Dear design office,

We build cells that sort and pack circuit breakers, and need a small six-axis table-top robot arm for them, with a ring-lit camera to find the breakers and a two-finger gripper to pick them. We expect to take 1,500 a year.

The arm must carry 2 kg, tool included, at a reach of 432 mm from the shoulder to the wrist centre. It should serve at least 280° round its foot, move every joint at 160°/s or more and repeat within ±0.05 mm. The breakers follow DIN 43880: we grip the 45 mm nose, or three poles of 18 mm side by side.

Our benches have M8 threads on a 135 mm square and two 6 mm dowels 144 mm apart, 49 mm ahead of the arm's turning axis. Tools must fit ISO 9409-1-31.5-4-M5, as we change them ourselves. Nine signal lines and four 4 mm air lines at 5 bar have to reach the forearm.

Our control cabinet stands apart and feeds six 200 V motors, 320 W in all. When power fails, the arm must stay where it is, and after a month's shutdown it must still know its position. The cells are indoors and dry, so IP30 will do. They run two shifts. One fitter should be able to lift the arm onto the bench, so please stay under 20 kg with the tool.

The arm will be built by a firm with its own turning, milling and assembly. It can call on foundries, die casters, forges, sheet metal shops, extruders, plastics and rubber moulders, gear cutters, printers, platers and the usual drive and bearing catalogues.

Kind regards,
Cell engineering

# The design

**What the shoulder has to hold**

The worst static case is the arm stretched level. The 2 kg load alone gives 2 × 9.81 × 0.623 = 12.2 N m at the shoulder, with its centre 120 mm beyond the flange. The arm's own links weigh more on that joint than the payload does. With them I estimate 33 N m at J2 and 14 N m at J3. The cabinet allows 320 W over six motors, so I can't simply fit bigger ones. I split it as 80, 80, 50, 50, 30 and 30 W from J1 to J6.

For reach I take an upper arm of 210 mm, then a forearm 210 mm long that lies 75 mm above the elbow axis. Stretched, that is 210 + √(210² + 75²) = 433 mm. The offset puts J4's reducer and motor above J3 and not through it.

**Two cheeks, with belts on one side and cables on the other**

A one-sided upper arm is simpler to cast, but the load then hangs beside the joint and twists the arm. I choose two cheeks, 85 mm apart, that embrace both shoulder and elbow. One cheek carries the reducer, the other a hollow steel journal in a 6807 bearing, and the weight lies between them.

The J2 motor could sit on its own axis. It is 98 mm long with brake and encoder, so outside the reducer it would reach about 155 mm from the middle plane. Placed between the cheeks and joined by a belt, it lets the covers end at 88 mm. The belts keep to one cheek and the harness to the other, so they never meet there.

For J6 I weigh a motor in the forearm with bevel gears against a motor in the wrist. The bevels add backlash at the tool and couple J5 with J6. The 30 W motor weighs only about 260 g, so it rides in the wrist and drives its reducer directly. The price is two leads that must cross J5.

**Torque against speed, joint by joint**

Backlash would spoil the repeatability, so every joint has a strain wave reducer with its own crossed roller bearing. The belt ratio then settles torque against speed.

- J2: 0.25 N m × 26/20 × 160 × 0.75 = 39 N m; I rate it at 38.5, under the reducer's 40. A 1:1 belt would leave 30 N m, less than the 33 asked. A 20:32 belt would bring the joint down to 152°/s. With 20:26 it makes 187°/s at 6,500 rpm.
- J3: 0.16 × 25/20 × 120 × 0.75 = 18 N m, rated at 17, against 14.
- J1 carries no weight, only acceleration. Its sealed hollow reducer drags, so of 0.73 N m at the input about 0.46 is left; × 50 = 23 N m, rated at 19.
- J4 holds the load when the wrist is bent square: 2 × 9.81 × 0.19 = 3.7 N m, with the centre of tool and work about 120 mm beyond the flange. Its hollow unit drags about 0.17 N m, so a 30 W motor would leave less than 1 N m. The 50 W motor leaves 6.9, rated at 5.4.
- J5 and J6: the motors could give 0.095 × 100 × 0.75 = 7 N m, so the reducers' 5 N m sets the rating. J5 is asked about 4 N m, by the load and the wrist's own weight.

Each motor has a spring-applied brake equal to its rated torque. At J2 that holds 0.25 × 208 = 52 N m, at J3 0.16 × 150 = 24 N m.

J1 to J5 also have hard stops: a hardened pin runs in an arc groove between urethane buffers, 1° beyond the range. At J2 the 75 N m peak on a 45 mm radius is 1,670 N. It acts 4.6 mm outside the cheek and bends the 8 mm pin with about 150 MPa; at J4, 486 N acts 20 mm outside the bulkhead and bends the 5 mm pin with up to about 790, as the reducer's flange leaves it play. Hardened pins bear that push, but the blow at full speed has still to be worked out. J6 is limited by the controller only.

**Castings, covers and small pieces**

Six links are sand-cast in A356: base, turret, upper arm, elbow, forearm fork and wrist body. Die casting gives thinner walls, but the turret and elbow have rooms about twice as wide as the 43 mm openings into them, and steel cores could not be drawn out. Sand cores can. Walls are mostly 3.5 to 6 mm, and the foundry leaves 1.5 to 2 mm of stock on machined faces.

From the upper arm outward, belts and cables lie behind seven ABS covers with 2 mm walls. They are moulded, which suits 1,500 arms a year and their domed shapes. The journals, input shafts and tool flange are C45, turned, with bearing seats ground. Hubs, bearing covers and cable tubes are turned from 6061. Motor plates and panels are laser-cut steel, slotted where a belt must be tightened. The J4 motor is shut in the elbow's tail, so it sits on an aluminium angle that leads its heat into the casting.

**Getting the harness through four turning joints**

An outside hose bundle would be easy to change, but it would snag in a cell full of breakers. The harness therefore rises through the hollow J1 reducer, leaves by the J2 journal, climbs the far cheek, enters the elbow by the J3 journal and passes through the hollow J4 reducer. Thin tubes keep it off the fast shafts.

At each of these joints a free loop takes the turn. The tightest of the four is J2: 120° over 340 mm is 353°/m. That needs robot cable and air tube rated for ±360°/m, and it leaves almost nothing in hand.

Nine signal lines and four air lines end at a plate on top of the forearm. A 2.4 Ah pack behind the rear panel feeds the absolute encoders at 0.3 mA, so it lasts about 8,000 h. A spare socket lets a new pack go on before the old one comes off.

**The tool**

A bought air gripper stands on a sawn angle, and camera and ring light on a slotted rail beside it. Each jaw moves 11 mm, so the fingers open from 39 to 61 mm and take both 45 and 54 mm. At 5 bar each jaw presses with 65 N; with friction of 0.2 the two hold 26 N, against 9 N for the 0.9 kg that the tool leaves for work. The cell's program must therefore keep upward acceleration under 26 / 0.9 − 9.81 = 19 m/s². A 12 mm spacer lifts the tool plate over the forearm's fittings when the wrist bends back.

**Putting it together, and back apart**

The J1 reducer, hub and cable tube go into the base first, and the harness is drawn down and tied. The turret is then screwed on from below through holes in the deck. The upper arm slides over the turret before the J2 reducer and journal close it, and the elbow follows in the same way. Then come the J4 drive, fork, wrist, flange, covers and tool.

The harness unplugs behind the rear panel and in the forearm, so the J1 and J4 belts can be changed over its ends. The other belts slide on over open-ended pulleys.

**Check against the request**

- Reach: met, 433 mm against 432.
- 2 kg with tool: met, by estimate 33 of 38.5 N m at J2, 14 of 17 at J3 and 4 of 5 at J5.
- Speed: met unloaded; J2 is slowest at 187°/s against 160. Stretched level, 160°/s takes 123 W from its 80 W motor, so the duty that it bears must be calculated.
- Round the foot: met, 320° against 280°, if the camera cable outside the arm is laid with slack for it, whose length isn't settled yet.
- Motor power: met, 320 W.
- Breakers (45 and 54 mm within 39 to 61), ISO flange (four M5 on 31.5 mm), four air and nine signal lines: met.
- Bench pattern: bolts met, 135 mm; dowels not assured. Their two round H7 holes may lie 0.5 mm off the 144 mm, so one must become oblong.
- Holding without power: met by the brakes, 52 against 33 N m at J2 and 24 against 14 at J3. Position after a month: met, 720 of 8,000 h.
- Mass: to be weighed. I budget 16.1 kg with the tool; adding up the pieces gives nearer 18 kg before cables. Both are under 20, but the cables must be added, and J2's 33 N m redone with the heavier links.
- Repeatability: to be tested.
- Two shifts: missed at J5, where the J6 leads are twisted 800°/m and bear 360°/m; they need the 340 mm loop described below. The reducers' life isn't shown; it follows from the cell's cycle, still to be reckoned.
- IP30: to be tested; gaps between moving castings are 1 to 2 mm, under the 2.5 mm probe.

Some weak spots stay open. The bare wrist bends ±120°, but with this tool it must stay within ±95°, where the camera rail is 7 mm from the elbow. J6 must stay within ±90° of where the hoses were dressed. The buyer has yet to say whether the cells can work within both. Harness life over two shifts is unproven, above all at J5, whose turn the J6 leads take over about 150 mm, so the first arm has to be cycled. But 120° over 150 mm is 800°/m, more than twice the ±360°/m that the cable bears, so before that test and before release the leads' free loop must grow to 340 mm, as at J2. The model that follows still has the short loop; whether the extra 190 mm fits under the fork cover, and stays free there as J5 turns from end to end, must still be checked. The base beside a hand grip and the elbow are where I expect shrinkage voids, so the first castings there are to be sectioned.

design.py (build123d, millimetres) builds the pieces and their assembly, and ends with product, the parts list, where each made piece names the folder of its shop programs. Its other words: bodies: what moves as one, the first standing still; joins: how the copies of a body hold; joints: a tree, each at 0 in the pose drawn; stops: copies that meet at the end of a range; couples: gears, screws, belts and cables; cables: drawn only; order: each copy with the way it comes from, and how far; show: about six seconds of the product at work; stands: false if it is held, hung or bolted down; mounted: what a wall, door or bench holds; yearly: how many are made in a year; spec: the ratings, loads, sizes and flows of such a product; drives: what moves each axis; tools: tool points with their payload; tolerances: datums, sizes and fits that matter, by piece. Part 1 of 5:

FILE: design.py
"""Six-axis table-top arm, 432 mm reach, 2 kg payload, with a ring-lit camera and a two-finger gripper."""

import math
from collections import namedtuple
from functools import cache

from build123d import *


# Each link is drawn about its own joint with the arm upright and the forearm level: -x forward, -y the belt side, +y the cable side.
SHOULDER_HEIGHT, ARM_LENGTH, ELBOW_OFFSET, FOREARM_LENGTH, FLANGE_LENGTH = 280, 210, 75, 210, 70
POSE = {"J1": -66, "J2": 32, "J3": 18, "J4": 117, "J5": -60, "J6": -30}
# The ranges are the arm's own. With this tool the cell's program keeps J6 within 90 degrees of where its hoses and cable were dressed, and J5 within
# 95 degrees each way. There the tool is 7 mm from the elbow at any turn of J4; it clears the forearm and its fittings to beyond 100 degrees.
LIMITS = {"J1": (-160, 160), "J2": (-120, 120), "J3": (-71, 70), "J4": (-160, 160), "J5": (-120, 120), "J6": (-360, 360)}
BELT_SIDE, CABLE_SIDE = SIDES = (-1, 1)

# Screws: pitch, clearance hole, head diameter and key size by thread.
PITCH = {3: 0.5, 4: 0.7, 5: 0.8, 6: 1, 8: 1.25}
CLEAR = {3: 3.4, 4: 4.5, 5: 5.5, 6: 6.6}
HEAD = {3: 5.5, 4: 7, 5: 8.5, 6: 10, 8: 13}
KEY, BUTTON_KEY = {3: 2.5, 4: 3, 5: 4, 6: 5, 8: 6}, {3: 2, 4: 2.5}

# Fits on the diameter: the play of reducers and spigots in their H7 bores, of floating outer rings and of pins; the grip of pins and plastic pieces.
PLAY, RING_PLAY, PIN_PLAY, PIN_GRIP, SOFT_GRIP, BARB = 0.03, 0.02, 0.1, 0.02, 0.06, 0.35
LEAD_IN, REAM_STOCK, STOCK, DRAFT, EDGE_RADIUS = 0.5, 0.2, 2, 1.5, 2
UP, DOWN = (Align.CENTER, Align.CENTER, Align.MIN), (Align.CENTER, Align.CENTER, Align.MAX)

# Servo motors with brake and encoder
Motor = namedtuple("Motor", "frame pilot circle screw shaft shaft_length winding brake encoder rotor")
MOTOR_80 = Motor(40, 30, 46, 4, 8, 25, 50, 28, 20, 20)
MOTOR_50 = Motor(28, 20, 32, 3, 5, 20, 56, 24, 18, 14)
MOTOR_30 = Motor(28, 20, 32, 3, 5, 13.5, 38, 22, 18, 14)
FLAT, FLAT_START, OUTLET, MOTOR_PILOT = 0.5, 5.5, (6, 5, 8), 2

# Keyed, latching connectors in the leads: the plug's face, the mated length, and the rows and pitch of the contacts
Connector = namedtuple("Connector", "width height length rows pitch")
CONNECTORS = {"Power connector": Connector(10, 7, 24, (3, 2), 3), "Signal connector": Connector(11, 5, 20, (5, 2), 2)}
SOCKET_WALL, SOCKET_COLLAR, SOCKET_TIED = 0.8, 6, 7.5  # a plate or a tie holds the socket so far behind its mouth

# Strain wave units with crossed roller bearing
Reducer = namedtuple("Reducer", "flange thick circle screw screws body reach output output_circle output_screw output_screws teeth lip disc cup")
J1_UNIT = Reducer(95, 8, 84, 3, 12, 74, 19, 62, 46, 4, 8, 51, 3, 12, 35)
J2_UNIT = Reducer(93, 8, 82, 5, 8, 72, 28, 45, 32, 6, 8, 51, 2, 14, 33.5)
J3_UNIT = Reducer(79, 8, 71, 4, 8, 63, 27, 38, 27, 5, 6, 43, 2, 13, 32.5)
J4_UNIT = Reducer(84, 7, 74, 3, 12, 64, 20, 54, 40, 3, 12, 43, 3, 12, 35)
J5_UNIT = Reducer(58, 2.5, 51, 3, 6, 44, 17.5, 26, 18, 3, 6, 28, 1, 7.5, 17)
J6_UNIT = Reducer(65, 10, 58, 3, 12, 46, 10.5, 30, 13, 3, 6, 28, 2, 7.5, 17)
Hollow = namedtuple("Hollow", "bore depth end hub circle tube wall")
J1_HOLLOW, J4_HOLLOW = Hollow(21, 25.5, 31.5, 34, 27.5, 20, 0.75), Hollow(19, 28.5, 35.5, 32, 25.5, 18, 0.75)
TUBE_LENGTH, TUBE_FLANGE, TUBE_BRIM, TONGUE, TONGUE_WALL, TONGUE_EDGE, BUSH_SEAT, BUSH_GRIP = 79, 2, 7, 8, 1.5, 2, 5, 0.2
OUTPUT_SPIGOT, SMALL_SPIGOT, SPIGOT_LENGTH, INPUT_COVER, INPUT_RIM, CUP_DEPTH = 14, 7, 2.5, 4, 2, 22
# The J5 unit's mouth is shut by a cover with an O-ring (bore, cord) in a groove (width, depth); its pulley stands so far off the cover
J5_MOUTH, J5_COVER, J5_RING, J5_RING_GROOVE, J5_PULLEY_GAP = 30, 1.5, (33, 1), (1.4, 0.75), 0.5
J6_REAR, J6_ADAPTER, J6_ADAPTER_CIRCLE, J6_ADAPTER_BORE, J6_MOUTH = 10.5, 6, 39, 24, 30
# The J6 unit's mouth is shut by a carrier with an O-ring (bore, cord) in a groove (root, width) and a lip seal (bore, outside, width)
CARRIER_DISC, J6_RING, J6_RING_GROOVE, J6_SEAL, SEAL_GRIP, CARRIER_SOCKET = 3.5, (28, 1), (28.4, 1.4), (5, 9, 2), 0.2, MOTOR_PILOT + 0.2

# Belts of 3 mm pitch: teeth on the motor, on the reducer and on the belt, its width, and the boss under its small pulleys
Belt = namedtuple("Belt", "motor reducer teeth width boss")
J1_BELT, J2_BELT, J3_BELT = Belt(20, 60, 75, 9, 1.5), Belt(20, 26, 81, 9, 1.5), Belt(20, 25, 80, 6, 1.5)
J4_BELT, J5_BELT = Belt(18, 36, 50, 6, 0), Belt(18, 18, 77, 6, 0)
BELT_PITCH, BELT_BACK, BELT_LAND, GROOVE_WIDTH, GROOVE_DEPTH = 3, 0.8, 0.38, 2, 1.3
PULLEY_FLANGE = 1
# A motor slides so far each way to tension its belt
MOTOR_SLIDE, WINDOW_PLAY, WINDOW_RADIUS = 1, 1, 4.2

# Ball bearings (bore, outside, width, inner ring's shoulder, grip on its ground seat), hollow journals and stops
Bearing = namedtuple("Bearing", "bore outside width shoulder grip")
B6807, B6804 = Bearing(35, 47, 7, 38.8, 0.018), Bearing(20, 32, 7, 23.8, 0.013)
B688, B686, B685 = Bearing(8, 16, 5, 10.6, 0.008), Bearing(6, 13, 5, 8.2, 0.008), Bearing(5, 11, 5, 6.9, 0.008)
Journal = namedtuple("Journal", "bearing flange thick circle screw spigot bore")
ARM_JOURNAL, WRIST_JOURNAL = Journal(B6807, 74, 4, 63, 4, 49, 30), Journal(B6804, 52, 3, 44, 3, 34, 15)
CHEEK_WALL, JOINT_GAP, WAVE_WASHER, WAY_IN = 6, 1.5, 1.2, 43
# A stop's pin meets its buffer OVERRUN degrees past the range, before any two castings meet
Stop = namedtuple("Stop", "radius pin length groove depth")
HEAVY_STOP, OVERRUN, PIN_TIP_GAP = (8, 18, 10, 6.5), 1, 0.5
STOPS = {
    "J1": Stop(73, *HEAVY_STOP), "J2": Stop(45, *HEAVY_STOP), "J3": Stop(ARM_JOURNAL.circle / 2, *HEAVY_STOP),
    "J4": Stop(J4_UNIT.circle / 2, 5, 30, 6, 5), "J5": Stop(WRIST_JOURNAL.circle / 2, 5, 16, 6, 5),
}

# Base
FOOT, FOOT_CORNER, FOOT_HEIGHT, FOOT_HOLES, FOOT_HOLE, FOOT_BOLT, FOOT_WASHER = 160, 10, 15, 135, 10, 25, 1.6
FOOT_RIDGE, FOOT_EAVES, FOOT_STEP = 23, 18, 56
DOWEL_X, DOWEL_SPAN, DOWEL_HOLE = -49, 144, 6
DRUM_RADIUS, SKIRT_RADIUS, FLARE_TOP, BASE_HEIGHT, BASE_WALL = 80, 85, 145, 155, 4
BOX_END, BOX_WIDTH, BOX_BOTTOM, BOX_TOP, BOX_RISE, BOX_BLEND = 140, 112, 8, 140, 16, 5
BOX_SPOT = (97, -44, 145.2)
GRIP_WIDTH, GRIP_HEIGHT, GRIP_FLOOR, UNDERSIDE = 72, 31, 71, 6
DECK, J1_SEAT, J1_MOTOR_FACE, BOTTOM_PLATE = 146, 160, 105, 1.5
DECK_RING, DECK_RAMP = 140, (52, 64)  # the deck thickens between these radii, and keeps 8.5 under the stop groove
PANEL, PANEL_MIDDLE, PANEL_SCREWS = (108, 128, 3), 74, (100, 56)
MAIN_SOCKET, USER_SOCKET, EARTH_POINT = (21, -18), (-26, -40), (10, -49)
AIR_UNIONS = [(y, z) for y in (-17, -35) for z in (0, -18)]
SOCKET_SCREWS, BOARD, BOARD_AT, BOARD_SCREWS, BOARD_PLUGS, BOARD_LIFT, BATTERY_AT, BATTERY_SCREWS = 40, (50, 34, 1.6), (17, 33), (42, 26), 19, 7, (-27, 33), 20
BATTERY_PLUGS = 4  # the pack's socket and the spare one lie so far from the board's middle
# The harness unplugs at a plate behind the rear panel; the sockets stand in a grid behind the main socket
BREAK_PLATE, BREAK_LIFT, BREAK_PITCH, BREAK_POSTS, WINDOW_FIT = 1.5, 40, 14, [(-9, -40), (38, -47), (21, 11)], 0.2
BASE_BREAKS = {"J1 power": (1, -1), "J1 encoder": (0, -1), "J2 feed": (0, 1), "J3 feed": (-1, 1), "J4 feed": (-1, -1), "J5 feed": (-1, 0), "J6 feed": (0, 0), "bus": (1, 0)}
BREAKS_AT = {lead: (MAIN_SOCKET[0] + BREAK_PITCH * i, MAIN_SOCKET[1] + BREAK_PITCH * j) for lead, (i, j) in BASE_BREAKS.items()} | {"user": USER_SOCKET}

# Turret
SKIRT_BOTTOM, SKIRT_TOP, CONE_ANGLE, NECK_WIDTH, NECK_BLEND, BARREL_RADIUS, BARREL_SIDE, TURRET_WALL = 156, 166, 41, 80, 10, 54, 41, 5
SCOOP_BLEND = 3
SCOOP = [(87, 164), (69, 174), (57.5, 185), (46, 201), (37, 223), (39.5, 238), (46, 256)]
SCOOP_INSIDE = [(82, 162), (66, 170), (53.5, 182), (41.5, 199), (32, 223), (34.5, 239), (41, 257)]
TURRET_PAD_HEIGHT, TURRET_PAD_SPAN, MARK_PLATE, MARK_SPAN, SKIRT_NOTCH_ANGLE = 182, 15, (18, 8, 1.5), 9, 26
HUB_RIM, HUB_PLAY, HUB_CIRCLE, HUB_PLATE, HUB_FACE, WEB = 131, 0.15, 119, 5, 166, 7
HUB_BELL = J1_UNIT.flange / 2 + 5.5

# Upper arm
SHOULDER_RADIUS, ELBOW_RADIUS, ARM_SEAM, ARM_CROWN, CHEEK_RIM = 55, 42, 60, 88, 4
CHEEK_INSIDE = BARREL_SIDE + JOINT_GAP
ARM_SEAT = CHEEK_INSIDE + CHEEK_WALL
ARM_FRONT, ARM_REAR = [(-47.5, 160), (-53.5, 70)], [(40.5, 46), (38, 80), (36, 160), (36.5, 183)]
CROSS_HOUSING = [(14, 146), (27, 120), (33, 94), (30, 71), (18, 59.5), (-3, 57.5), (-23, 59), (-34, 69), (-38, 93), (-35, 120), (-23, 146)]  # round the belly, from one edge of its flat top to the other
CROSS_MIDDLE = (-4, 103)
ARM_COVER_SCREWS = [(-43, 42, 180), (30, 42, 15), (-35, 176, 175), (26, 176, 0)]  # x, z and the way to the nearest wall
J2_MOTOR_X, J3_MOTOR_X, J5_MOTOR_Z, MOTOR_PLATE = -4, -4, -22, 2.5
LARGE_PLATE_SLOT, SMALL_PLATE_SLOT, WRIST_PLATE_SLOT = (29, -11), (-20, 10), (0, 19.5)

# Elbow
ELBOW_FACE, TAIL_X, TAIL_RADIUS, LUG_RADIUS, LUG_SIDE = -87, 65, 36, 41, 40.5
ELBOW_SEAM, ELBOW_TAPER, ELBOW_WALL, BULKHEAD = 44, 2.3, 3.5, 8
ELBOW_COVER_SCREWS = [(-68, 98, 180), (-68, 52, 180), (83, 75, 0)]
ELBOW_PAD_X, ELBOW_PAD_TOP, ELBOW_PAD_SPAN = -60, 122, 26
J4_SEAT, J4_MOTOR_FACE, J4_MOTOR_Y = -70.5, -21, -31.5
BRACKET_ANGLE, BRACKET_EDGES, BRACKET_FOOT, BRACKET_TIP = (60, 40, 4), (62, 102), 26, -17
BRACKET_SCREWS, BRACKET_SEAT, BRACKET_SLIDE, BRACKET_WASHER = (-66, 6), 46, 3, 0.5
J4_POCKET = (J4_UNIT.flange + 1, J4_UNIT.flange + 1, 25)
# The harness leans forward in its tie and back in its clip. Both posts stand ahead of J3 and leave the tail to the J4 loop
RISER_LEAN, ELBOW_CLIP_LEAN, ELBOW_CLIP_AT, ELBOW_EARTH_AT = 30, 45, (-12, 11, 98), (-32, 30, 101)

# Forearm and wrist
FORK_END, FORK_NOSE, FORK_SEAM, FORK_COVER, CROTCH, CROTCH_RADIUS, FORK_WALL = 122, 41, 46.5, 10.5, 64, 27, 4.5
WRIST_RADIUS, WRIST_SIDE, WRIST_NOSE, WRIST_BACK, WRIST_TAIL = 37, 32, -47.5, 26, 53
WRIST_BLOCK, WRIST_PLAY = 27, 0.4  # behind the seam the body is a block inside its cover
J6_SEAMS = (5, 7.5)
FORK_INSIDE = WRIST_SIDE + JOINT_GAP
FORK_SEAT = FORK_INSIDE + CHEEK_WALL
FORK_WEB, CROTCH_CAP, WRIST_WEB = 114, 47, 4
FORK_COVER_SCREWS = [(24, 34.5, 90), (24, -34.5, -90), (116.5, 0, 0)]
WRIST_COVER_SCREWS, WRIST_SEAM_SCREWS = [(22, -15, 0), (-22, 15, 180)], [(26.5, 32.5, 45), (-26.5, -32.5, 225)]
SERVICE_AT, SERVICE_PLATE, SERVICE_SCREWS, SERVICE_SOCKET = (99, -18, 44.5), (40, 34, 7), (34, 26), (0, 8)
SERVICE_PORTS, HOSE_ELBOW = [(x, y) for x in (-6, 4) for y in (-10.5, -2)], (6, 10)  # the height and reach of an elbow's barb
COVER_SEAT, COVER_WALL, SCREW_WELL = 2.5, 2, 6.6
GATE_RELIEF = (10, 13, 3.2), 0.6  # under the vestige of a cover's gate

# Tool flange to ISO 9409-1-31.5-4-M5
FLANGE_PILOT, FLANGE_BORE, FLANGE_CIRCLE, FLANGE_PIN, FLANGE_THICK, FLANGE_FLOOR = 40, 20, 31.5, 5, 12, 3

# Tool
TOOL_PLATE, TOOL_WIDTH, RAIL, RAIL_X, RAIL_ENDS, RAIL_SCREWS = 7, 46, 20, 86, (-30, 85), 9
TOOL_RECESS, RAIL_REBATE, RAIL_SCREW_WELL, TOOL_DOWEL, GRIPPER_DOWELS = 2, 1, 2.5, (4, 10), (15, -54)
TOOL_SPACER, TOOL_PIN = 12, 22  # the spacer lifts the plate over the forearm's fittings when the wrist is bent back
TOOL_PLAY, PIN_POSITION = 0.08, 0.02  # the spacer's play on the flange's pilot is more than both pin holes may lie off together
TOOL_BOTTOM = TOOL_SPACER - TOOL_RECESS
TOOL_TOP = TOOL_BOTTOM + TOOL_PLATE
LIGHT_Y, LIGHT_FACE, LIGHT_DIAMETER, LIGHT_HEIGHT, LIGHT_SCREWS = -12, 108, 124, 32, (-34, 9)
CAMERA, CAMERA_SCREWS, CAMERA_SHEET, CAMERA_BRACKET_WIDTH = 30, 8, 3, 50
GRIPPER_TURN, GRIPPER_FACE, GRIPPER, GRIPPER_SCREWS = 240, 139, (64, 34, 62), (15, -44)
# The fingers stand shut, 39 apart, and open to 61: they take circuit breakers to DIN 43880 by the 45 mm nose or across three 18 mm poles.
JAW, JAW_X, JAW_STROKE, FINGER_GAP = (12, 8), 23, 11, 39
FINGER_LENGTH, FINGER_THICK, FINGER_TIP, FINGER_ROOT, FINGER_SEAT, FINGER_SCREWS = 47, 14, 7, 11, 2, (5, 12)
GRIPPER_ANGLE = (50, 100, 6)
CAMERA_CABLE, SADDLE, SADDLE_REACH, TIE_WIDTH, TIE_TUNNEL, TIE_TAIL = 7, 4, 10, 4.8, 1.4, 100

# Harness: each rubber-lined P-clip (bore, reach to its screw, run and arc of its rubber) is smaller than the bundle that it grips
Clip = namedtuple("Clip", "bore reach run arc")
TRUNK_CLIP, BRANCH_CLIP, TAIL_CLIP, LEAD_CLIP = Clip(15, 14.5, 6.74, 293), Clip(14, 14, 6.48, 292), Clip(13, 14, 6.21, 290), Clip(6, 11.5, 4, 275)
CLIP_WIDTH, CLIP_BAND, CLIP_LINER, CLIP_BEND, CLIP_LEGS, CLIP_HOLE, CLIP_WASHER, CLIP_SQUEEZE = 12, 0.8, 1.5, 1.5, 1.8, 5.3, 1, 0.3
HARNESS_HEIGHT, HARNESS_Y, CLIP_HEIGHTS, BASE_CLIP_X, LEAD_CLIP_AT = 72, 64, (46, 160), 44, (35, 42, 10)
EARTH_TERMINAL, EARTH_BARREL, EARTH_WASHER = 0.8, (3.3, 1.8), 0.8
LEAD, SIGNAL, BRANCH, EARTH, TUBE, BEND = 3.8, 3.4, 3, 2.2, 4, 13
HARNESS_TIE, LEAD_TIE, TIE_BAND, TIE_HEAD, TIE_STEM = 3.6, 2.5, 1, 3, (4.8, 6)


def facing(point, way, across=(1, 0, 0)):
    """A place on a face whose z points out of it."""
    return Plane(origin=point, x_dir=across, z_dir=way).location


def side(hand, y, x=0, z=0):
    return facing((x, hand * y, z), (0, hand, 0))


def end(hand, x, y=0, z=0):
    return facing((x, y, z), (hand, 0, 0), (0, 1, 0))


def lifted(place, height):
    return place * Pos(0, 0, height)


def ring(place, circle, count, start=0):
    return [place * Rot(0, 0, start + 360 * k / count) * Pos(circle / 2, 0) for k in range(count)]


def corners(place, size):
    return [place * Pos(i * size[0] / 2, j * size[1] / 2) for i in SIDES for j in SIDES]


def pair(place, offset):
    return [place * Pos(i * offset[0], i * offset[1]) for i in SIDES]


def pitch_radius(teeth):
    return teeth * BELT_PITCH / math.tau


def centres(belt):
    """The distance between a belt's pulleys."""
    free = (belt.teeth - (belt.motor + belt.reducer) / 2) * BELT_PITCH
    return (free + math.sqrt(free**2 - 8 * pitch_radius(belt.reducer - belt.motor) ** 2)) / 4


def belt_middle(belt):
    return belt.boss + PULLEY_FLANGE + (belt.width + 1) / 2


def clip_rise(clip):
    """From a clip's seat to the middle of its bundle."""
    return clip.bore / 2 + CLIP_LINER + CLIP_BAND


def bundle_radius(clip):
    return clip.bore / 2 + CLIP_SQUEEZE


def connector_kind(lead):
    return "Power connector" if lead.endswith(("power", "feed")) else "Signal connector"


def socket_size(lead):
    kind = CONNECTORS[connector_kind(lead)]
    return kind.width + 2 * SOCKET_WALL, kind.height + 2 * SOCKET_WALL


def aimed(place, target):
    """The place turned about its z until its x points to the target."""
    way = (place.inverse() * target).position
    return place * Rot(0, 0, math.degrees(math.atan2(way.Y, way.X)))


def stop_angle(joint):
    """From the middle of a stop groove to the buffer at either end."""
    (low, high), stop = LIMITS[joint], STOPS[joint]
    return (high - low) / 2 + OVERRUN + 2 * math.degrees(math.asin((stop.pin + stop.groove) / 4 / stop.radius))


def stop_middle(joint, place):
    return place * Rot(0, 0, sum(LIMITS[joint]) / 2)


def stop_reach(joint, gap=CHEEK_WALL + JOINT_GAP):
    """How far a stop pin's tip lies beyond a face that stands a gap away from the groove."""
    return gap + STOPS[joint].depth - PIN_TIP_GAP


FLIP = Rot(180, 0, 0)

# The links in the product; the foot bolts reach into the bench under the base
BASE = Pos(0, 0, FOOT_BOLT - FOOT_WASHER - FOOT_HEIGHT) * Rot(0, 0, 90)
TURRET = BASE * Rot(0, 0, POSE["J1"])
ARM = TURRET * Pos(0, 0, SHOULDER_HEIGHT) * Rot(0, -POSE["J2"], 0)
ELBOW = ARM * Pos(0, 0, ARM_LENGTH) * Rot(0, -POSE["J3"], 0)
FORK = ELBOW * Pos(-FOREARM_LENGTH, 0, ELBOW_OFFSET) * Rot(POSE["J4"], 0, 0)
WRIST = FORK * Rot(0, -POSE["J5"], 0)
TOOL = WRIST * end(-1, -FLANGE_LENGTH) * Rot(0, 0, POSE["J6"])

# Motor faces, reducer seats and other faces, each in its link
J1_MOTOR = Pos(-centres(J1_BELT), 0, J1_MOTOR_FACE) * Rot(0, 0, 90)
J2_MOTOR = side(BELT_SIDE, ARM_SEAT, J2_MOTOR_X, math.sqrt(centres(J2_BELT) ** 2 - J2_MOTOR_X**2)) * Rot(0, 0, 180)
J3_MOTOR = side(BELT_SIDE, ARM_SEAT, J3_MOTOR_X, ARM_LENGTH - math.sqrt(centres(J3_BELT) ** 2 - J3_MOTOR_X**2)) * Rot(0, 0, 180)
J4_MOTOR = end(-1, J4_MOTOR_FACE, J4_MOTOR_Y, ELBOW_OFFSET + math.sqrt(centres(J4_BELT) ** 2 - J4_MOTOR_Y**2)) * Rot(0, 0, 90)
J5_MOTOR = side(BELT_SIDE, FORK_SEAT, math.sqrt(centres(J5_BELT) ** 2 - J5_MOTOR_Z**2), J5_MOTOR_Z) * Rot(0, 0, 90)
J1_AT = aimed(Pos(0, 0, J1_SEAT), J1_MOTOR)
J2_AT = aimed(side(BELT_SIDE, ARM_SEAT), J2_MOTOR)
J3_AT = aimed(side(BELT_SIDE, ARM_SEAT, z=ARM_LENGTH), J3_MOTOR)
J4_AT = end(-1, J4_SEAT, z=ELBOW_OFFSET) * Rot(0, 0, 180)
J5_AT = aimed(side(BELT_SIDE, FORK_SEAT), J5_MOTOR)
J6_AT = end(-1, WRIST_NOSE)
J6_MOTOR = lifted(J6_AT, -J6_REAR - J6_ADAPTER)
J1_OUT = Pos(0, 0, J1_SEAT + J1_UNIT.reach)
J2_OUT, J3_OUT, J5_OUT = (side(BELT_SIDE, seat - unit.reach) for seat, unit in ((ARM_SEAT, J2_UNIT), (ARM_SEAT, J3_UNIT), (FORK_SEAT, J5_UNIT)))
J4_OUT = end(-1, FOREARM_LENGTH + J4_SEAT - J4_UNIT.reach)
J1_TUBE_SEAT, J4_TUBE_SEAT = lifted(J1_OUT, HUB_PLATE), end(-1, FORK_WEB) * Rot(0, 0, 90)
ARM_JOURNALS = [side(CABLE_SIDE, ARM_SEAT, z=z) * Rot(0, 0, 180) for z in (0, ARM_LENGTH)]
J2_STOP = ARM_JOURNALS[0] * Pos(STOPS["J2"].radius, 0, STOPS["J2"].length - stop_reach("J2"))
FORK_JOURNAL = side(CABLE_SIDE, FORK_SEAT) * Rot(0, 0, 180)
BARREL_BEARING, WRIST_BEARING = (side(CABLE_SIDE, y) * Rot(0, 0, 180) for y in (BARREL_SIDE, WRIST_SIDE))
J4_PIN_ANGLE = 45
BASE_TOP = Pos(0, 0, BASE_HEIGHT)
J1_GROOVE, J4_GROOVE = BASE_TOP * Rot(0, 0, 90), end(1, FORK_END) * Rot(0, 0, 180 - J4_PIN_ANGLE)
BASE_REAR, BASE_UNDER = end(1, BOX_END, z=PANEL_MIDDLE), Pos(0, 0, UNDERSIDE) * FLIP
TURRET_PAD = Pos(0, (TURRET_PAD_HEIGHT - SKIRT_TOP) / math.tan(math.radians(CONE_ANGLE)) - SKIRT_RADIUS, TURRET_PAD_HEIGHT) * Rot(CONE_ANGLE, 0, 0)
GREASE_PORT = end(-1, 2 - BARREL_RADIUS, z=SHOULDER_HEIGHT)
ELBOW_PAD = Pos(ELBOW_PAD_X, 0, ELBOW_PAD_TOP)
ELBOW_SIDES = {hand: side(hand, ELBOW_SEAM) * Rot(0, ELBOW_TAPER, 0) for hand in SIDES}
PANEL_HOLES = [Pos(i * PANEL_SCREWS[0] / 2, j * PANEL_SCREWS[1]) for i in SIDES for j in (-1, 0, 1)]
CLIP_SEATS = [side(CABLE_SIDE, HARNESS_Y - clip_rise(clip), -clip.reach, z) for clip, z in zip((TRUNK_CLIP, BRANCH_CLIP), CLIP_HEIGHTS)]
BASE_CLIP = facing((BASE_CLIP_X, -TRUNK_CLIP.reach, HARNESS_HEIGHT + clip_rise(TRUNK_CLIP)), (0, 0, -1), (0, 1, 0))
ELBOW_CLIP = facing(ELBOW_CLIP_AT, (0, 1, 0)) * Rot(0, 0, ELBOW_CLIP_LEAN)
FORK_CLIP = facing(LEAD_CLIP_AT, (0, 1, 0), (0, 0, 1))
# The holes that ties are pushed into: for the harness below J2 and above J3, and for the forearm's connectors
TURRET_ANCHOR = side(CABLE_SIDE, J2_OUT.position.Y + WEB + 1.5, 1.5, 236)
RISER_ANCHOR = side(CABLE_SIDE, BARREL_SIDE - 10, 4, 39) * FLIP
CHEEK_ANCHOR, WEB_ANCHOR = side(CABLE_SIDE, 36, 73, 17.5), end(-1, FORK_WEB - 1.5, 35, 28)
# Bare faces for the earth wires' terminals; the supply's earth has one to itself
EARTH_SEATS = {
    "supply": facing((53, 20, 96), (0, 0, -1)),
    "base": facing((33, 32, BASE_CLIP.position.Z), (0, 0, -1)),
    "turret": lifted(J1_OUT, HUB_PLATE) * Pos(0, 35),
    "upper arm": side(CABLE_SIDE, 54, -34, 152) * Rot(0, 0, 90),
    "elbow": facing(ELBOW_EARTH_AT, (0, 1, 0), (0, 0, -1)),
    "forearm": side(CABLE_SIDE, FORK_SEAT + STOCK, 56, -30),
}
FOOT_SEATS = corners(Pos(0, 0, FOOT_HEIGHT), (FOOT_HOLES, FOOT_HOLES))
BOTTOM_HOLES = corners(Pos(), (94, 104))
BRACKET_PAD = side(BELT_SIDE, BRACKET_SEAT, BRACKET_SCREWS[0], ELBOW_OFFSET)
BRACKET_HOLES = pair(BRACKET_PAD, (0, BRACKET_SCREWS[1]))


def cover_holes(place, screws, hand=BELT_SIDE):
    return [place * Pos(x, -hand * z) for x, z, _ in screws]


# A machined feature: its mouth lies at each of the places, and it clears the stock that stands above the mouth.
Cut = namedtuple("Cut", "kind name places size depth stock", defaults=(0, 0))


def machine(cuts):
    """Takes faces, seats, pockets, grooves and holes out of the part in hand."""
    for cut in cuts:
        with Locations(*[lifted(place, -cut.depth) for place in cut.places]):
            add(cut_form(cut.kind, cut.size, cut.depth, cut.stock), mode=Mode.SUBTRACT)


def cut_form(kind, size, depth, stock):
    top = depth + stock
    with BuildPart() as form:
        if kind in ("seat", "ream"):
            revolve(section([(0, 0), (size / 2, 0), (size / 2, depth - LEAD_IN), (size / 2 + LEAD_IN, depth), (0, depth)]), Axis.Z)
        else:
            with BuildSketch():
                if kind == "face":
                    Rectangle(*size)
                elif kind == "pocket":
                    RectangleRounded(*size)
                elif kind == "rim":
                    Circle(size[1] / 2)
                    Circle(size[0] / 2, mode=Mode.SUBTRACT)
                elif kind == "teeth":
                    add(tooth_gaps(size))
                elif kind == "groove":
                    SlotArc(Edge.make_circle(size[0], start_angle=-size[1], end_angle=size[1]), size[2])
                else:
                    Circle(size / 2)
            extrude(amount=top, dir=(0, 0, 1))
        if kind == "tap":
            Cylinder((size - PITCH[size]) / 2, 2 * PITCH[size], align=DOWN)
        if kind == "ream":
            Cylinder((size - REAM_STOCK) / 2, 0.6, align=DOWN)
    return form.part


def section(points):
    """The half section of a round piece, from radii and heights."""
    with BuildSketch(Plane.XZ) as half:
        Polygon(*points, align=None)
    return half.sketch


def chamfered(points, size=0.4):
    """A half section with its square outside corners broken."""
    out, sense = [], math.copysign(1, sum(a[0] * b[1] - a[1] * b[0] for a, b in zip(points, points[1:] + points[:1])))
    for before, here, after in zip(points[-1:] + points, points, points[1:] + points[:1]):
        a, b = (Vector(*here) - Vector(*before)).normalized(), (Vector(*after) - Vector(*here)).normalized()
        sharp = here[0] > 0 and sense * a.cross(b).Z > 0.99
        out += [(here[0] - size * a.X, here[1] - size * a.Y), (here[0] + size * b.X, here[1] + size * b.Y)] if sharp else [here]
    return out


def polar(radius, angle, x=0, y=0):
    return x + radius * math.cos(math.radians(angle)), y + radius * math.sin(math.radians(angle))


def across(y):
    """The side plane at y; sketches on it are in x and z."""
    return Plane.XZ.offset(-y)


def lugs(screws, width, length):
    """Round-ended strips from each screw toward its wall."""
    with BuildSketch() as strips:
        for x, z, way in screws:
            with Locations(polar(length / 2, way, x, z)):
                SlotCenterToCenter(length, width, rotation=way)
    return strips.sketch


def stop_groove(joint, place):
    stop = STOPS[joint]
    return Cut("groove", "stop groove", [stop_middle(joint, place)], (stop.radius, stop_angle(joint), stop.groove), stop.depth)


def post_cuts(clips, earths, stock=STOCK, clip_depth=7.5):
    """The faces and threads for harness clips and earth terminals."""
    posts = [("clip", seat, 5, clip_depth) for seat in clips] + [("earth", EARTH_SEATS[name], 4, 7.5) for name in earths]
    return [cut for name, seat, size, depth in posts for cut in (Cut("spot", f"{name} face", [seat], 14, 0, stock), Cut("tap", f"{name} thread", [seat], size, depth))]


def tube_screws(place, hollow):
    return ring(place, hollow.tube + TUBE_BRIM + 1, 3, 60)


def tube_cuts(place, hollow, web):
    """What a link has for a cable tube."""
    return [Cut("ream", "cable tube seat", [place], hollow.tube, web + 1), Cut("tap", "cable tube threads", tube_screws(place, hollow), 3, web + 1.5)]


def journal_cuts(name, places, journal, stop):
    """What a cheek has for a hollow journal."""
    return [
        Cut("recess", f"{name} face", places, journal.flange + 1, 0, STOCK),
        Cut("seat", f"{name} bore", places, journal.spigot, CHEEK_WALL),
        Cut("tap", f"{name} threads", [p for place in places for p in ring(place, journal.circle, 4, 45)], journal.screw, CHEEK_WALL + 1.5),
        Cut("ream", "stop pin hole", [places[-1] * Pos(stop.radius, 0)], stop.pin - PIN_GRIP, CHEEK_WALL + 1),
    ]


def flange_screws(place, unit):
    """The screws of a reducer in a cheek; their heads stand clear of both runs of the belt."""
    return ring(place, unit.circle, unit.screws, 90)


def reducer_cuts(name, place, unit, stock=STOCK):
    """What a cheek has for a reducer."""
    return [
        Cut("recess", f"{name} reducer face", [place], unit.flange + 0.6, 0, stock),
        Cut("seat", f"{name} reducer bore", [place], unit.body, CHEEK_WALL),
        Cut("tap", f"{name} reducer threads", flange_screws(place, unit), unit.screw, CHEEK_WALL + 1.5),
    ]


def bearing_cuts(joint, place, journal):
    """The support bearing's seat and the stop groove round it."""
    return [
        Cut("seat", "support bearing seat", [place], journal.bearing.outside + RING_PLAY, journal.bearing.width + WAVE_WASHER),
        stop_groove(joint, place),
    ]


def web_cuts(place, unit, web, spigot, access, reach):
    """The web that is screwed to a reducer's output, with the way in for its screws."""
    back = lifted(place, -web) * FLIP
    return [
        Cut("recess", "screw face and way in", [back], access, 0, reach),
        Cut("ream", "output pilot", [back], spigot, web + 3),
        Cut("drill", "output screw holes", ring(place, unit.output_circle, unit.output_screws), CLEAR[unit.output_screw], web + 1),
    ]


# ---- Castings: each has its outside, its machining, and the room that its sand cores leave


@cache
def base_outside():
    with BuildPart() as base:
        with BuildSketch(Plane.XZ):  # drum, flare and reducer boss
            with BuildLine():
                Polyline((SKIRT_RADIUS, FLARE_TOP), (SKIRT_RADIUS, BASE_HEIGHT + STOCK), (J1_UNIT.flange / 2 + 3, BASE_HEIGHT + STOCK), (J1_UNIT.flange / 2 + 2, J1_SEAT + STOCK), (0, J1_SEAT + STOCK), (0, 2), (DRUM_RADIUS - 1, 2), (DRUM_RADIUS, 112))
                TangentArc((DRUM_RADIUS, 112), (SKIRT_RADIUS, FLARE_TOP), tangent=(1, 110))
            make_face()
        revolve(axis=Axis.Z)
        add(base_foot())
        with BuildSketch(Plane.XZ):  # brows over the hand grips
            with Locations((0, (GRIP_HEIGHT + 5) / 2)):
                brow = Rectangle(GRIP_WIDTH + 12, GRIP_HEIGHT + 7)
            fillet(brow.vertices().group_by(Axis.Y)[-1], 10)
        extrude(amount=DRUM_RADIUS - 1.5, both=True, taper=DRAFT)
        add(base_box())
        add(base_blend())
        for hand in SIDES:
            with BuildSketch(across(hand * GRIP_FLOOR)):
                RectangleRounded(GRIP_WIDTH, 2 * GRIP_HEIGHT, 5)
            extrude(amount=-hand * 12, taper=-2 * DRAFT, mode=Mode.SUBTRACT)
    return base.part


def base_foot():
    half, corner = FOOT / 2, FOOT_HOLES / 2 + FOOT_CORNER
    with BuildPart() as foot:
        with BuildSketch(Plane.XY.offset(-STOCK)) as plan:
            Polygon(*[polar(half if k % 2 == 0 else corner * math.sqrt(2), 45 * k) for k in range(8)], align=None)
            fillet(plan.vertices().filter_by(lambda v: min(abs(v.X), abs(v.Y)) > 1), FOOT_CORNER)
        extrude(amount=30)
        with BuildSketch(Plane.YZ):
            Polygon((-90, -5), (90, -5), (90, FOOT_EAVES), (0, FOOT_RIDGE), (-90, FOOT_EAVES), align=None)
        extrude(amount=FOOT, both=True, mode=Mode.INTERSECT)
        fillet(foot.edges().filter_by(lambda edge: edge.center().Z > FOOT_HEIGHT and abs(edge.center().Y) > 1), EDGE_RADIUS)
        for hand in SIDES:  # the corners step down for the bolts
            with BuildSketch(across(hand * FOOT_STEP)):
                with Locations(*pair(Pos(0, FOOT_HEIGHT + 1.5), (half, 0))):
                    RectangleRounded(2 * (half - FOOT_STEP), FOOT_RIDGE, 1.5, align=(Align.CENTER, Align.MIN))
            extrude(amount=-hand * (half - FOOT_STEP + 1), taper=-DRAFT, mode=Mode.SUBTRACT)
    return foot.part


def base_box():
    lean, half = 1.2, BOX_WIDTH / 2
    with BuildPart() as box:
        for x, top in ((40, BOX_TOP + BOX_RISE), (BOX_END + STOCK, BOX_TOP)):
            with BuildSketch(Plane.YZ.offset(x)) as frame:
                Polygon((0, BOX_BOTTOM - lean), (half, BOX_BOTTOM), (half, top - lean), (0, top), (-half, top - lean), (-half, BOX_BOTTOM), align=None)
                fillet(frame.vertices().filter_by(lambda v: abs(v.X) > 1), 6)
        loft(ruled=True)
    return box.part


def base_blend():
    """The box's roof where it sweeps up into the drum's rim."""
    with BuildPart() as roof:
        Cylinder(SKIRT_RADIUS, 2 * BASE_HEIGHT, align=UP)
        add(base_box())
        fillet(roof.edges(Select.NEW).filter_by(lambda edge: edge.center().Z > BOX_TOP), BOX_BLEND)
        split(bisect_by=Plane.XY.offset(FLARE_TOP))
        split(bisect_by=Plane.XY.offset(BASE_HEIGHT + STOCK), keep=Keep.BOTTOM)
    return roof.part


@cache
def base_room():
    inside, bore = DRUM_RADIUS - BASE_WALL, J1_UNIT.body / 2 - STOCK
    with BuildPart() as room:
        revolve(section([(0, -10), (inside - 1, -10), (inside, 112), (inside + 1.5, DECK_RING - 5), (inside - 3, DECK_RING), (DECK_RAMP[1], DECK_RING), (DECK_RAMP[0], DECK), (bore, DECK), (bore, J1_SEAT + 10), (0, J1_SEAT + 10)]), Axis.Z)
        with BuildSketch(Plane.XZ):  # rear box
            Polygon((30, BOX_BOTTOM + 5), (BOX_END - 9, BOX_BOTTOM + 5), (BOX_END - 9, BOX_TOP - 5), (85, DECK_RING), (30, DECK_RING), align=None)
        extrude(amount=BOX_WIDTH / 2 - BASE_WALL, both=True)
        with BuildSketch(Plane(BASE_REAR)):
            RectangleRounded(90, 112, 6)
        extrude(amount=12, both=True)
        with Locations(*[(0, hand * (GRIP_FLOOR - BASE_WALL + 10), -15) for hand in SIDES]):  # walls behind the hand grips
            Box(GRIP_WIDTH + 10, 20, GRIP_HEIGHT + 21, align=UP, mode=Mode.SUBTRACT)
        feet = [(p.position.X, p.position.Y, math.degrees(math.atan2(p.position.Y, p.position.X))) for p in BOTTOM_HOLES]
        extrude(Plane.XY.offset(17) * lugs(feet, 10, 7), -30, mode=Mode.SUBTRACT)
        with Locations(*pair(lifted(J1_MOTOR, MOTOR_PLATE - STOCK), LARGE_PLATE_SLOT)):  # posts of the J1 motor plate
            Cone(7, 8.5, DECK - J1_MOTOR_FACE + 1, align=UP, mode=Mode.SUBTRACT)
        for post in (BASE_CLIP, EARTH_SEATS["supply"], EARTH_SEATS["base"]):  # posts of the harness clip and the earth screws
            with Locations(lifted(post, STOCK) * FLIP):
                Cone(5.5, 7, DECK - post.position.Z + STOCK + 1, align=UP, mode=Mode.SUBTRACT)
    return room.part


BASE_CUTS = [
    Cut("face", "foot", [FLIP], (FOOT + 2, FOOT + 2), 0, STOCK),
    Cut("pocket", "relief between the grips", [FLIP], (GRIP_WIDTH + 1, FOOT + 24, 11), UNDERSIDE),
    Cut("recess", "bottom plate recess", [FLIP], 2 * DRUM_RADIUS - 7, UNDERSIDE),
    Cut("drill", "foot holes", corners(FLIP, (FOOT_HOLES, FOOT_HOLES)), FOOT_HOLE, FOOT_HEIGHT + 3),
    Cut("ream", "locating holes", pair(Pos(DOWEL_X, 0) * FLIP, (0, DOWEL_SPAN / 2)), DOWEL_HOLE, FOOT_RIDGE - 1),
    Cut("tap", "bottom plate threads", [BASE_UNDER * p for p in BOTTOM_HOLES], 3, 8),
    Cut("spot", "motor posts", pair(lifted(J1_MOTOR, MOTOR_PLATE) * FLIP, (LARGE_PLATE_SLOT[0], -LARGE_PLATE_SLOT[1])), 15, 0, STOCK),
    *post_cuts([BASE_CLIP], ["supply", "base"]),
    Cut("rim", "deck", [BASE_TOP], (J1_UNIT.flange + 1, 2 * SKIRT_RADIUS + 4), 0, J1_SEAT + STOCK - BASE_HEIGHT),
    Cut("face", "J1 reducer face", [J1_AT], (J1_UNIT.flange + 6, J1_UNIT.flange + 6), 0, STOCK),
    Cut("seat", "J1 reducer bore", [J1_AT], J1_UNIT.body, J1_SEAT - DECK + 1),
    Cut("tap", "J1 reducer threads", ring(J1_AT, J1_UNIT.circle, J1_UNIT.screws), 3, 10.5),
    stop_groove("J1", J1_GROOVE),
    Cut("drill", "access holes to the turret screws", ring(BASE_TOP, HUB_CIRCLE, 6, POSE["J1"]), 11, BASE_HEIGHT - DECK_RING + 1),
    Cut("spot", "motor post wells", pair(lifted(J1_MOTOR, MOTOR_PLATE + 12), LARGE_PLATE_SLOT), 8, 0, J1_SEAT - J1_MOTOR_FACE - 14),
    Cut("tap", "motor post threads", pair(lifted(J1_MOTOR, MOTOR_PLATE + 12), LARGE_PLATE_SLOT), 5, 14),
    Cut("spot", "foot bolt faces", FOOT_SEATS, 18, 0, 3),
    Cut("spot", "spot on the box", [Pos(*BOX_SPOT)], 10, 0, 3),
    Cut("face", "rear face", [BASE_REAR], (BOX_WIDTH + 4, BOX_TOP), 0, STOCK),
    Cut("tap", "panel threads", [BASE_REAR * p for p in PANEL_HOLES], 3, 10),
]


@cache
def make_base():
    with BuildPart() as base:
        add(base_outside())
        add(base_room(), mode=Mode.SUBTRACT)
        machine(BASE_CUTS)
    return base.part


def turret_neck(wall, scoop, bottom):
    """The cone that is scooped out in front and behind, and the neck that rises from it."""
    rise, half = math.tan(math.radians(CONE_ANGLE)), NECK_WIDTH / 2 - wall
    brim = SKIRT_TOP - wall * math.hypot(1, rise)
    with BuildPart() as flanks:
        revolve(section([(SKIRT_RADIUS + 15, brim - 15 * rise), (SKIRT_RADIUS + 15, SHOULDER_HEIGHT), (25, SHOULDER_HEIGHT), (25, brim + (SKIRT_RADIUS - 25) * rise)]), Axis.Z)
        with BuildSketch():
            Ellipse(200, half)
        extrude(amount=SHOULDER_HEIGHT + 1, mode=Mode.SUBTRACT)
        fillet(flanks.edges().filter_by(lambda edge: brim + 20 < edge.bounding_box().max.Z < SHOULDER_HEIGHT - 20), NECK_BLEND + wall)
    with BuildPart() as neck:
        with BuildSketch(Plane.XZ):
            with BuildLine():
                Spline(*scoop)
                Polyline(scoop[0], (scoop[0][0], 140), (0, 140))
                Line(scoop[-1], (0, scoop[-1][1]))
                mirror(about=Plane.YZ)
            make_face()
        extrude(amount=SKIRT_RADIUS + 2, both=True)
        with Locations((0, 0, bottom)):
            Cylinder(SKIRT_RADIUS - wall, SHOULDER_HEIGHT, align=UP, mode=Mode.INTERSECT)
        add(flanks.part, mode=Mode.SUBTRACT)
    return neck.part


@cache
def turret_outside():
    with BuildPart() as turret:
        add(turret_neck(0, SCOOP, SKIRT_BOTTOM - STOCK))
        rims = turret.edges().filter_by(GeomType.BSPLINE).filter_by(lambda edge: abs(edge.center().X) > NECK_WIDTH / 4)
        fillet(rims, SCOOP_BLEND)
        with Locations(side(BELT_SIDE, 0, z=SHOULDER_HEIGHT)):
            Cylinder(BARREL_RADIUS, 2 * (BARREL_SIDE + STOCK))
        with BuildSketch(Plane(lifted(TURRET_PAD, 2.5))):
            Ellipse(13, 8)
        extrude(amount=-6)
    return turret.part


@cache
def turret_room():
    web = -J2_OUT.position.Y
    with BuildPart() as room:
        add(turret_neck(TURRET_WALL, SCOOP_INSIDE, HUB_FACE + TURRET_WALL))
        with Locations(*ring(Pos(0, 0, HUB_FACE), HUB_CIRCLE + 1, 6)):  # bosses of the hub screws
            Cylinder(6, 40, align=UP, mode=Mode.SUBTRACT)
        with Locations(TURRET_PAD):
            Box(TURRET_PAD_SPAN + 11, 12, 24, mode=Mode.SUBTRACT)
        revolve(section([(0, 145), (HUB_RIM / 2 - STOCK, 145), (HUB_RIM / 2 - STOCK, HUB_FACE - STOCK), (HUB_BELL + 1.5, HUB_FACE - STOCK), (HUB_BELL + 1.5, HUB_FACE + 8), (0, HUB_FACE + 8)]), Axis.Z)
        with Locations(side(BELT_SIDE, web - WEB - 1.5, z=SHOULDER_HEIGHT), side(CABLE_SIDE, BARREL_SIDE - 10, z=SHOULDER_HEIGHT)):  # web and bearing wall
            Cylinder(BARREL_RADIUS, 40, align=UP, mode=Mode.SUBTRACT)
        with Locations(side(CABLE_SIDE, BARREL_SIDE - 10, z=SHOULDER_HEIGHT)):
            Cylinder(BARREL_RADIUS - TURRET_WALL, BARREL_SIDE - 10 + web - WEB - 1.5, align=DOWN)
            Cylinder(WAY_IN / 2 - STOCK, 20, align=UP)
        with Locations(side(BELT_SIDE, web + 1.5, z=SHOULDER_HEIGHT)):  # the J2 reducer's room
            Cylinder(BARREL_RADIUS - TURRET_WALL, 28, align=UP)
        with Locations(GREASE_PORT):
            Cylinder(6, 7, align=DOWN, mode=Mode.SUBTRACT)
    return room.part


TURRET_UNDER = Pos(0, 0, SKIRT_BOTTOM) * FLIP
J1_STOP, J1_PIN_SEAT = TURRET_UNDER * Pos(0, -STOPS["J1"].radius), STOPS["J1"].length - stop_reach("J1", SKIRT_BOTTOM - BASE_HEIGHT)
MARK_SEAT, PAD_HOLES = TURRET_PAD * Pos(0, -18, -MARK_PLATE[2]), pair(lifted(TURRET_PAD, 1), (TURRET_PAD_SPAN / 2, 0))

TURRET_CUTS = [
    Cut("face", "underside", [TURRET_UNDER], (2 * SKIRT_RADIUS + 2, 2 * SKIRT_RADIUS + 2), 0, STOCK),
    Cut("recess", "hub register", [TURRET_UNDER], HUB_RIM, HUB_FACE - SKIRT_BOTTOM),
    Cut("tap", "hub threads", ring(Pos(0, 0, HUB_FACE) * FLIP, HUB_CIRCLE, 6), 5, 9),
    Cut("ream", "stop pin hole", [J1_STOP], STOPS["J1"].pin - PIN_GRIP, J1_PIN_SEAT),
    Cut("pocket", "notch in the skirt", ring(TURRET_UNDER, 2 * SKIRT_RADIUS + 11, 1, SKIRT_NOTCH_ANGLE), (14, 22, 3.2), 4),
    *[Cut("face", "barrel end", [side(hand, BARREL_SIDE, z=SHOULDER_HEIGHT)], (2 * BARREL_RADIUS + 2, 2 * BARREL_RADIUS + 2), 0, STOCK) for hand in SIDES],
    Cut("recess", "output face", [Pos(0, 0, SHOULDER_HEIGHT) * J2_OUT], J2_UNIT.body + 3, 0, STOCK),
    *web_cuts(Pos(0, 0, SHOULDER_HEIGHT) * J2_OUT, J2_UNIT, WEB, OUTPUT_SPIGOT, WAY_IN, 55),
    *bearing_cuts("J2", Pos(0, 0, SHOULDER_HEIGHT) * BARREL_BEARING, ARM_JOURNAL),
    Cut("drill", "tie hole", [lifted(TURRET_ANCHOR, -WEB - 3) * FLIP], TIE_STEM[0], 11),
    Cut("spot", "plug face", [GREASE_PORT], 10, 0, 3),
    Cut("tap", "plug thread", [GREASE_PORT], 5, 9),
    Cut("pocket", "accessory pad", [lifted(TURRET_PAD, 1)], (28, 18, 3.2), 0, 1.5),
    Cut("pocket", "zero mark seat", [MARK_SEAT], (MARK_PLATE[0] + 3, MARK_PLATE[1] + 3, 5.2), 0, MARK_PLATE[2] + 0.5),
    Cut("tap", "zero mark threads", pair(MARK_SEAT, (MARK_SPAN / 2, 0)), 3, 5.5),
    Cut("tap", "accessory threads", PAD_HOLES, 4, 8),
]


@cache
def make_turret():
    with BuildPart() as turret:
        add(turret_outside())
        add(turret_room(), mode=Mode.SUBTRACT)
        machine(TURRET_CUTS)
    return turret.part


def arm_outline(inset):
    """A cheek from the side: straight-backed in front, waisted behind."""
    low, high = SHOULDER_RADIUS - inset, ELBOW_RADIUS - inset
    with BuildSketch() as outline:
        with BuildLine():
            CenterArc((0, 0), low, 180, 208)
            Spline(polar(low, 28), *[(x - inset, z - inset * (z < 50) / 3) for x, z in ARM_REAR], polar(high, -17, 0, ARM_LENGTH), tangents=[polar(1, 118), polar(1, 73)])
            CenterArc((0, ARM_LENGTH), high, -17, 190)
            Spline(polar(high, 173, 0, ARM_LENGTH), *[(x + inset, z) for x, z in ARM_FRONT], (-low, 0), tangents=[polar(1, 263), (0, -1)])
        make_face()
    return outline.sketch


def cross_outline(wall):
    (x0, z0), shrink = CROSS_MIDDLE, 1 - wall / 40
    with BuildSketch() as outline:
        with BuildLine():
            belly = Spline(*[(x0 + (x - x0) * shrink, z0 + (z - z0) * shrink) for x, z in CROSS_HOUSING])
            Line(belly @ 1, belly @ 0)
        make_face()
        fillet(outline.vertices(), 2 * EDGE_RADIUS)
    return outline.sketch


@cache
def upper_arm_outside():
    with BuildPart() as arm:
        extrude(Plane.XZ * cross_outline(0), CHEEK_INSIDE + 1, both=True)
        for hand in SIDES:
            loft([across(hand * CHEEK_INSIDE) * arm_outline(-0.7), across(hand * (ARM_SEAM + STOCK)) * arm_outline(0.1)], ruled=True)
        fillet([edge for face in arm.faces().filter_by(Axis.Y) for wire in face.inner_wires() for edge in wire.edges()], EDGE_RADIUS)
    return arm.part


@cache
def upper_arm_room():
    floor = ARM_SEAT + 1.5
    with BuildPart() as room:
        for hand in SIDES:
            loft([across(hand * floor) * arm_outline(CHEEK_RIM + 0.3), across(hand * (ARM_SEAM + 8)) * arm_outline(CHEEK_RIM - 0.3)], ruled=True)
        extrude(Plane.XZ * lugs(ARM_COVER_SCREWS, 9, 10), ARM_SEAM + 10, both=True, mode=Mode.SUBTRACT)
        extrude(J2_STOP * lugs([(0, 0, 0)], 14, 10), -8, mode=Mode.SUBTRACT)  # boss of the J2 stop pin
        with Locations(*[lifted(seat, 1.5) for seat in (*CLIP_SEATS, EARTH_SEATS["upper arm"])]):
            Cone(6.5, 6, 7, align=DOWN, mode=Mode.SUBTRACT)
        extrude(across(-CHEEK_INSIDE + 2) * cross_outline(4), floor + CHEEK_INSIDE, dir=(0, 1, 0))
        for place, bore in ((J2_AT, J2_UNIT.body), (J3_AT, J3_UNIT.body), *[(place, ARM_JOURNAL.spigot) for place in ARM_JOURNALS]):
            with Locations(lifted(place, -CHEEK_WALL)):
                Cone(bore / 2 - STOCK - 0.4, bore / 2 - STOCK, CHEEK_WALL + STOCK, align=UP)
        with BuildSketch(Plane(lifted(J2_MOTOR, STOCK))):
            RectangleRounded(MOTOR_80.frame - STOCK, MOTOR_80.frame - STOCK, 5)
        extrude(amount=-CHEEK_WALL - 3 * STOCK)
    return room.part


def motor_cuts(name, place, motor, slot, screw):
    """The window through which a motor goes in with its leads, longer along the belt, and the threads of its plate."""
    width = motor.frame + 2 * WINDOW_PLAY
    return [
        Cut("pocket", f"{name} motor window", [place], (width, width + 2 * MOTOR_SLIDE, WINDOW_RADIUS), CHEEK_WALL + 2.5),
        Cut("pocket", f"{name} lead notch", [place * Pos(motor.frame / 2, 0)], (15.5, 14.5, 3.2), CHEEK_WALL + 2.5, STOCK),
        Cut("tap", f"{name} motor plate threads", pair(place, slot), screw, 2 * screw + 1),
    ]


UPPER_ARM_CUTS = [
    *[Cut("face", "cover face", [side(hand, ARM_SEAM, z=98)], (116, 312), 0, STOCK) for hand in SIDES[::-1]],
    *journal_cuts("journal", ARM_JOURNALS, ARM_JOURNAL, STOPS["J3"]),
    Cut("ream", "J2 stop pin hole", [J2_STOP], STOPS["J2"].pin - PIN_GRIP, J2_STOP.position.Y - CHEEK_INSIDE + 1),
    Cut("pocket", "relief for the covers' gates", [side(hand, ARM_SEAM, -SHOULDER_RADIUS) for hand in SIDES], *GATE_RELIEF),
    *post_cuts(CLIP_SEATS, ["upper arm"], 1.5),
    *reducer_cuts("J2", J2_AT, J2_UNIT, ARM_SEAM - ARM_SEAT),
    *reducer_cuts("J3", J3_AT, J3_UNIT, ARM_SEAM - ARM_SEAT),
    Cut("pocket", "motor plate face", [side(BELT_SIDE, ARM_SEAT, *CROSS_MIDDLE)], (72, 82, 6.5), 0, STOCK),
    *motor_cuts("J2", J2_MOTOR, MOTOR_80, LARGE_PLATE_SLOT, 5),
    *motor_cuts("J3", J3_MOTOR, MOTOR_50, SMALL_PLATE_SLOT, 3),
    *[Cut("tap", "cover threads", cover_holes(side(hand, ARM_SEAM), ARM_COVER_SCREWS, hand), 3, 7) for hand in SIDES],
]


@cache
def make_upper_arm():
    with BuildPart() as arm:
        add(upper_arm_outside())
        add(upper_arm_room(), mode=Mode.SUBTRACT)
        machine(UPPER_ARM_CUTS)
    return arm.part


def elbow_outline(inset, front, arch=None):
    """The elbow housing from the side; with arch, its lower edge rises so far over the upper arm's cheek."""
    tail = TAIL_RADIUS - inset
    top, bottom = (front, ELBOW_OFFSET + 46 - inset), (front, ELBOW_OFFSET - 45.5 + inset)
    with BuildSketch() as outline:
        with BuildLine():
            CenterArc((TAIL_X, ELBOW_OFFSET), tail, -83, 166)
            TangentArc(polar(tail, 83, TAIL_X, ELBOW_OFFSET), top, tangent=polar(1, 173))
            Line(top, bottom)
            if arch is None:
                TangentArc(polar(tail, -83, TAIL_X, ELBOW_OFFSET), bottom, tangent=polar(1, 187))
            else:
                ahead, behind = (-58, bottom[1] + 0.5), (35, bottom[1] + 6.5)
                Line(bottom, ahead)
                ThreePointArc(ahead, (0, ELBOW_RADIUS + arch), behind)
                Line(behind, polar(tail, -83, TAIL_X, ELBOW_OFFSET))
        make_face()
    return outline.sketch


def lug_outline(inset):
    radius, waist = LUG_RADIUS - inset, 40 + 2 * inset
    with BuildSketch() as outline:
        with BuildLine():
            CenterArc((0, 0), radius, 180, 180 + waist)
            Polyline(polar(radius, waist), (41 - 1.4 * inset, 40), (41 - 1.4 * inset, 58), (-67 + 2 * inset, 58), (-67 + 2 * inset, 31), (-radius, 0))
        make_face()
    return outline.sketch


@cache
def elbow_housing_outside():
    with BuildPart() as elbow:
        loft([across(y) * elbow_outline(inset, ELBOW_FACE - STOCK) for y, inset in ((-52, 3.9), (0, 0), (52, 3.9))])
        for hand in SIDES:
            with Locations(lifted(ELBOW_SIDES[hand], STOCK)):
                Box(300, 300, 20, align=UP, mode=Mode.SUBTRACT)
            with BuildSketch(across(hand * LUG_SIDE)):  # room for the upper arm's cheeks
                with Locations((-2, -92)):
                    Circle(136)
            extrude(amount=-hand * 15, taper=-DRAFT, mode=Mode.SUBTRACT)
        loft([across(y) * lug_outline(inset) for y, inset in ((-LUG_SIDE, 0.5), (0, -0.5), (LUG_SIDE, 0.5))], ruled=True)
        with Locations(side(CABLE_SIDE, LUG_SIDE)):
            Cone(LUG_RADIUS - 1, LUG_RADIUS - 2, STOCK, align=UP)
        with BuildSketch(Plane(lifted(ELBOW_PAD, 1.5))):
            Ellipse(7.5, 21)
        extrude(amount=-6)
    return elbow.part
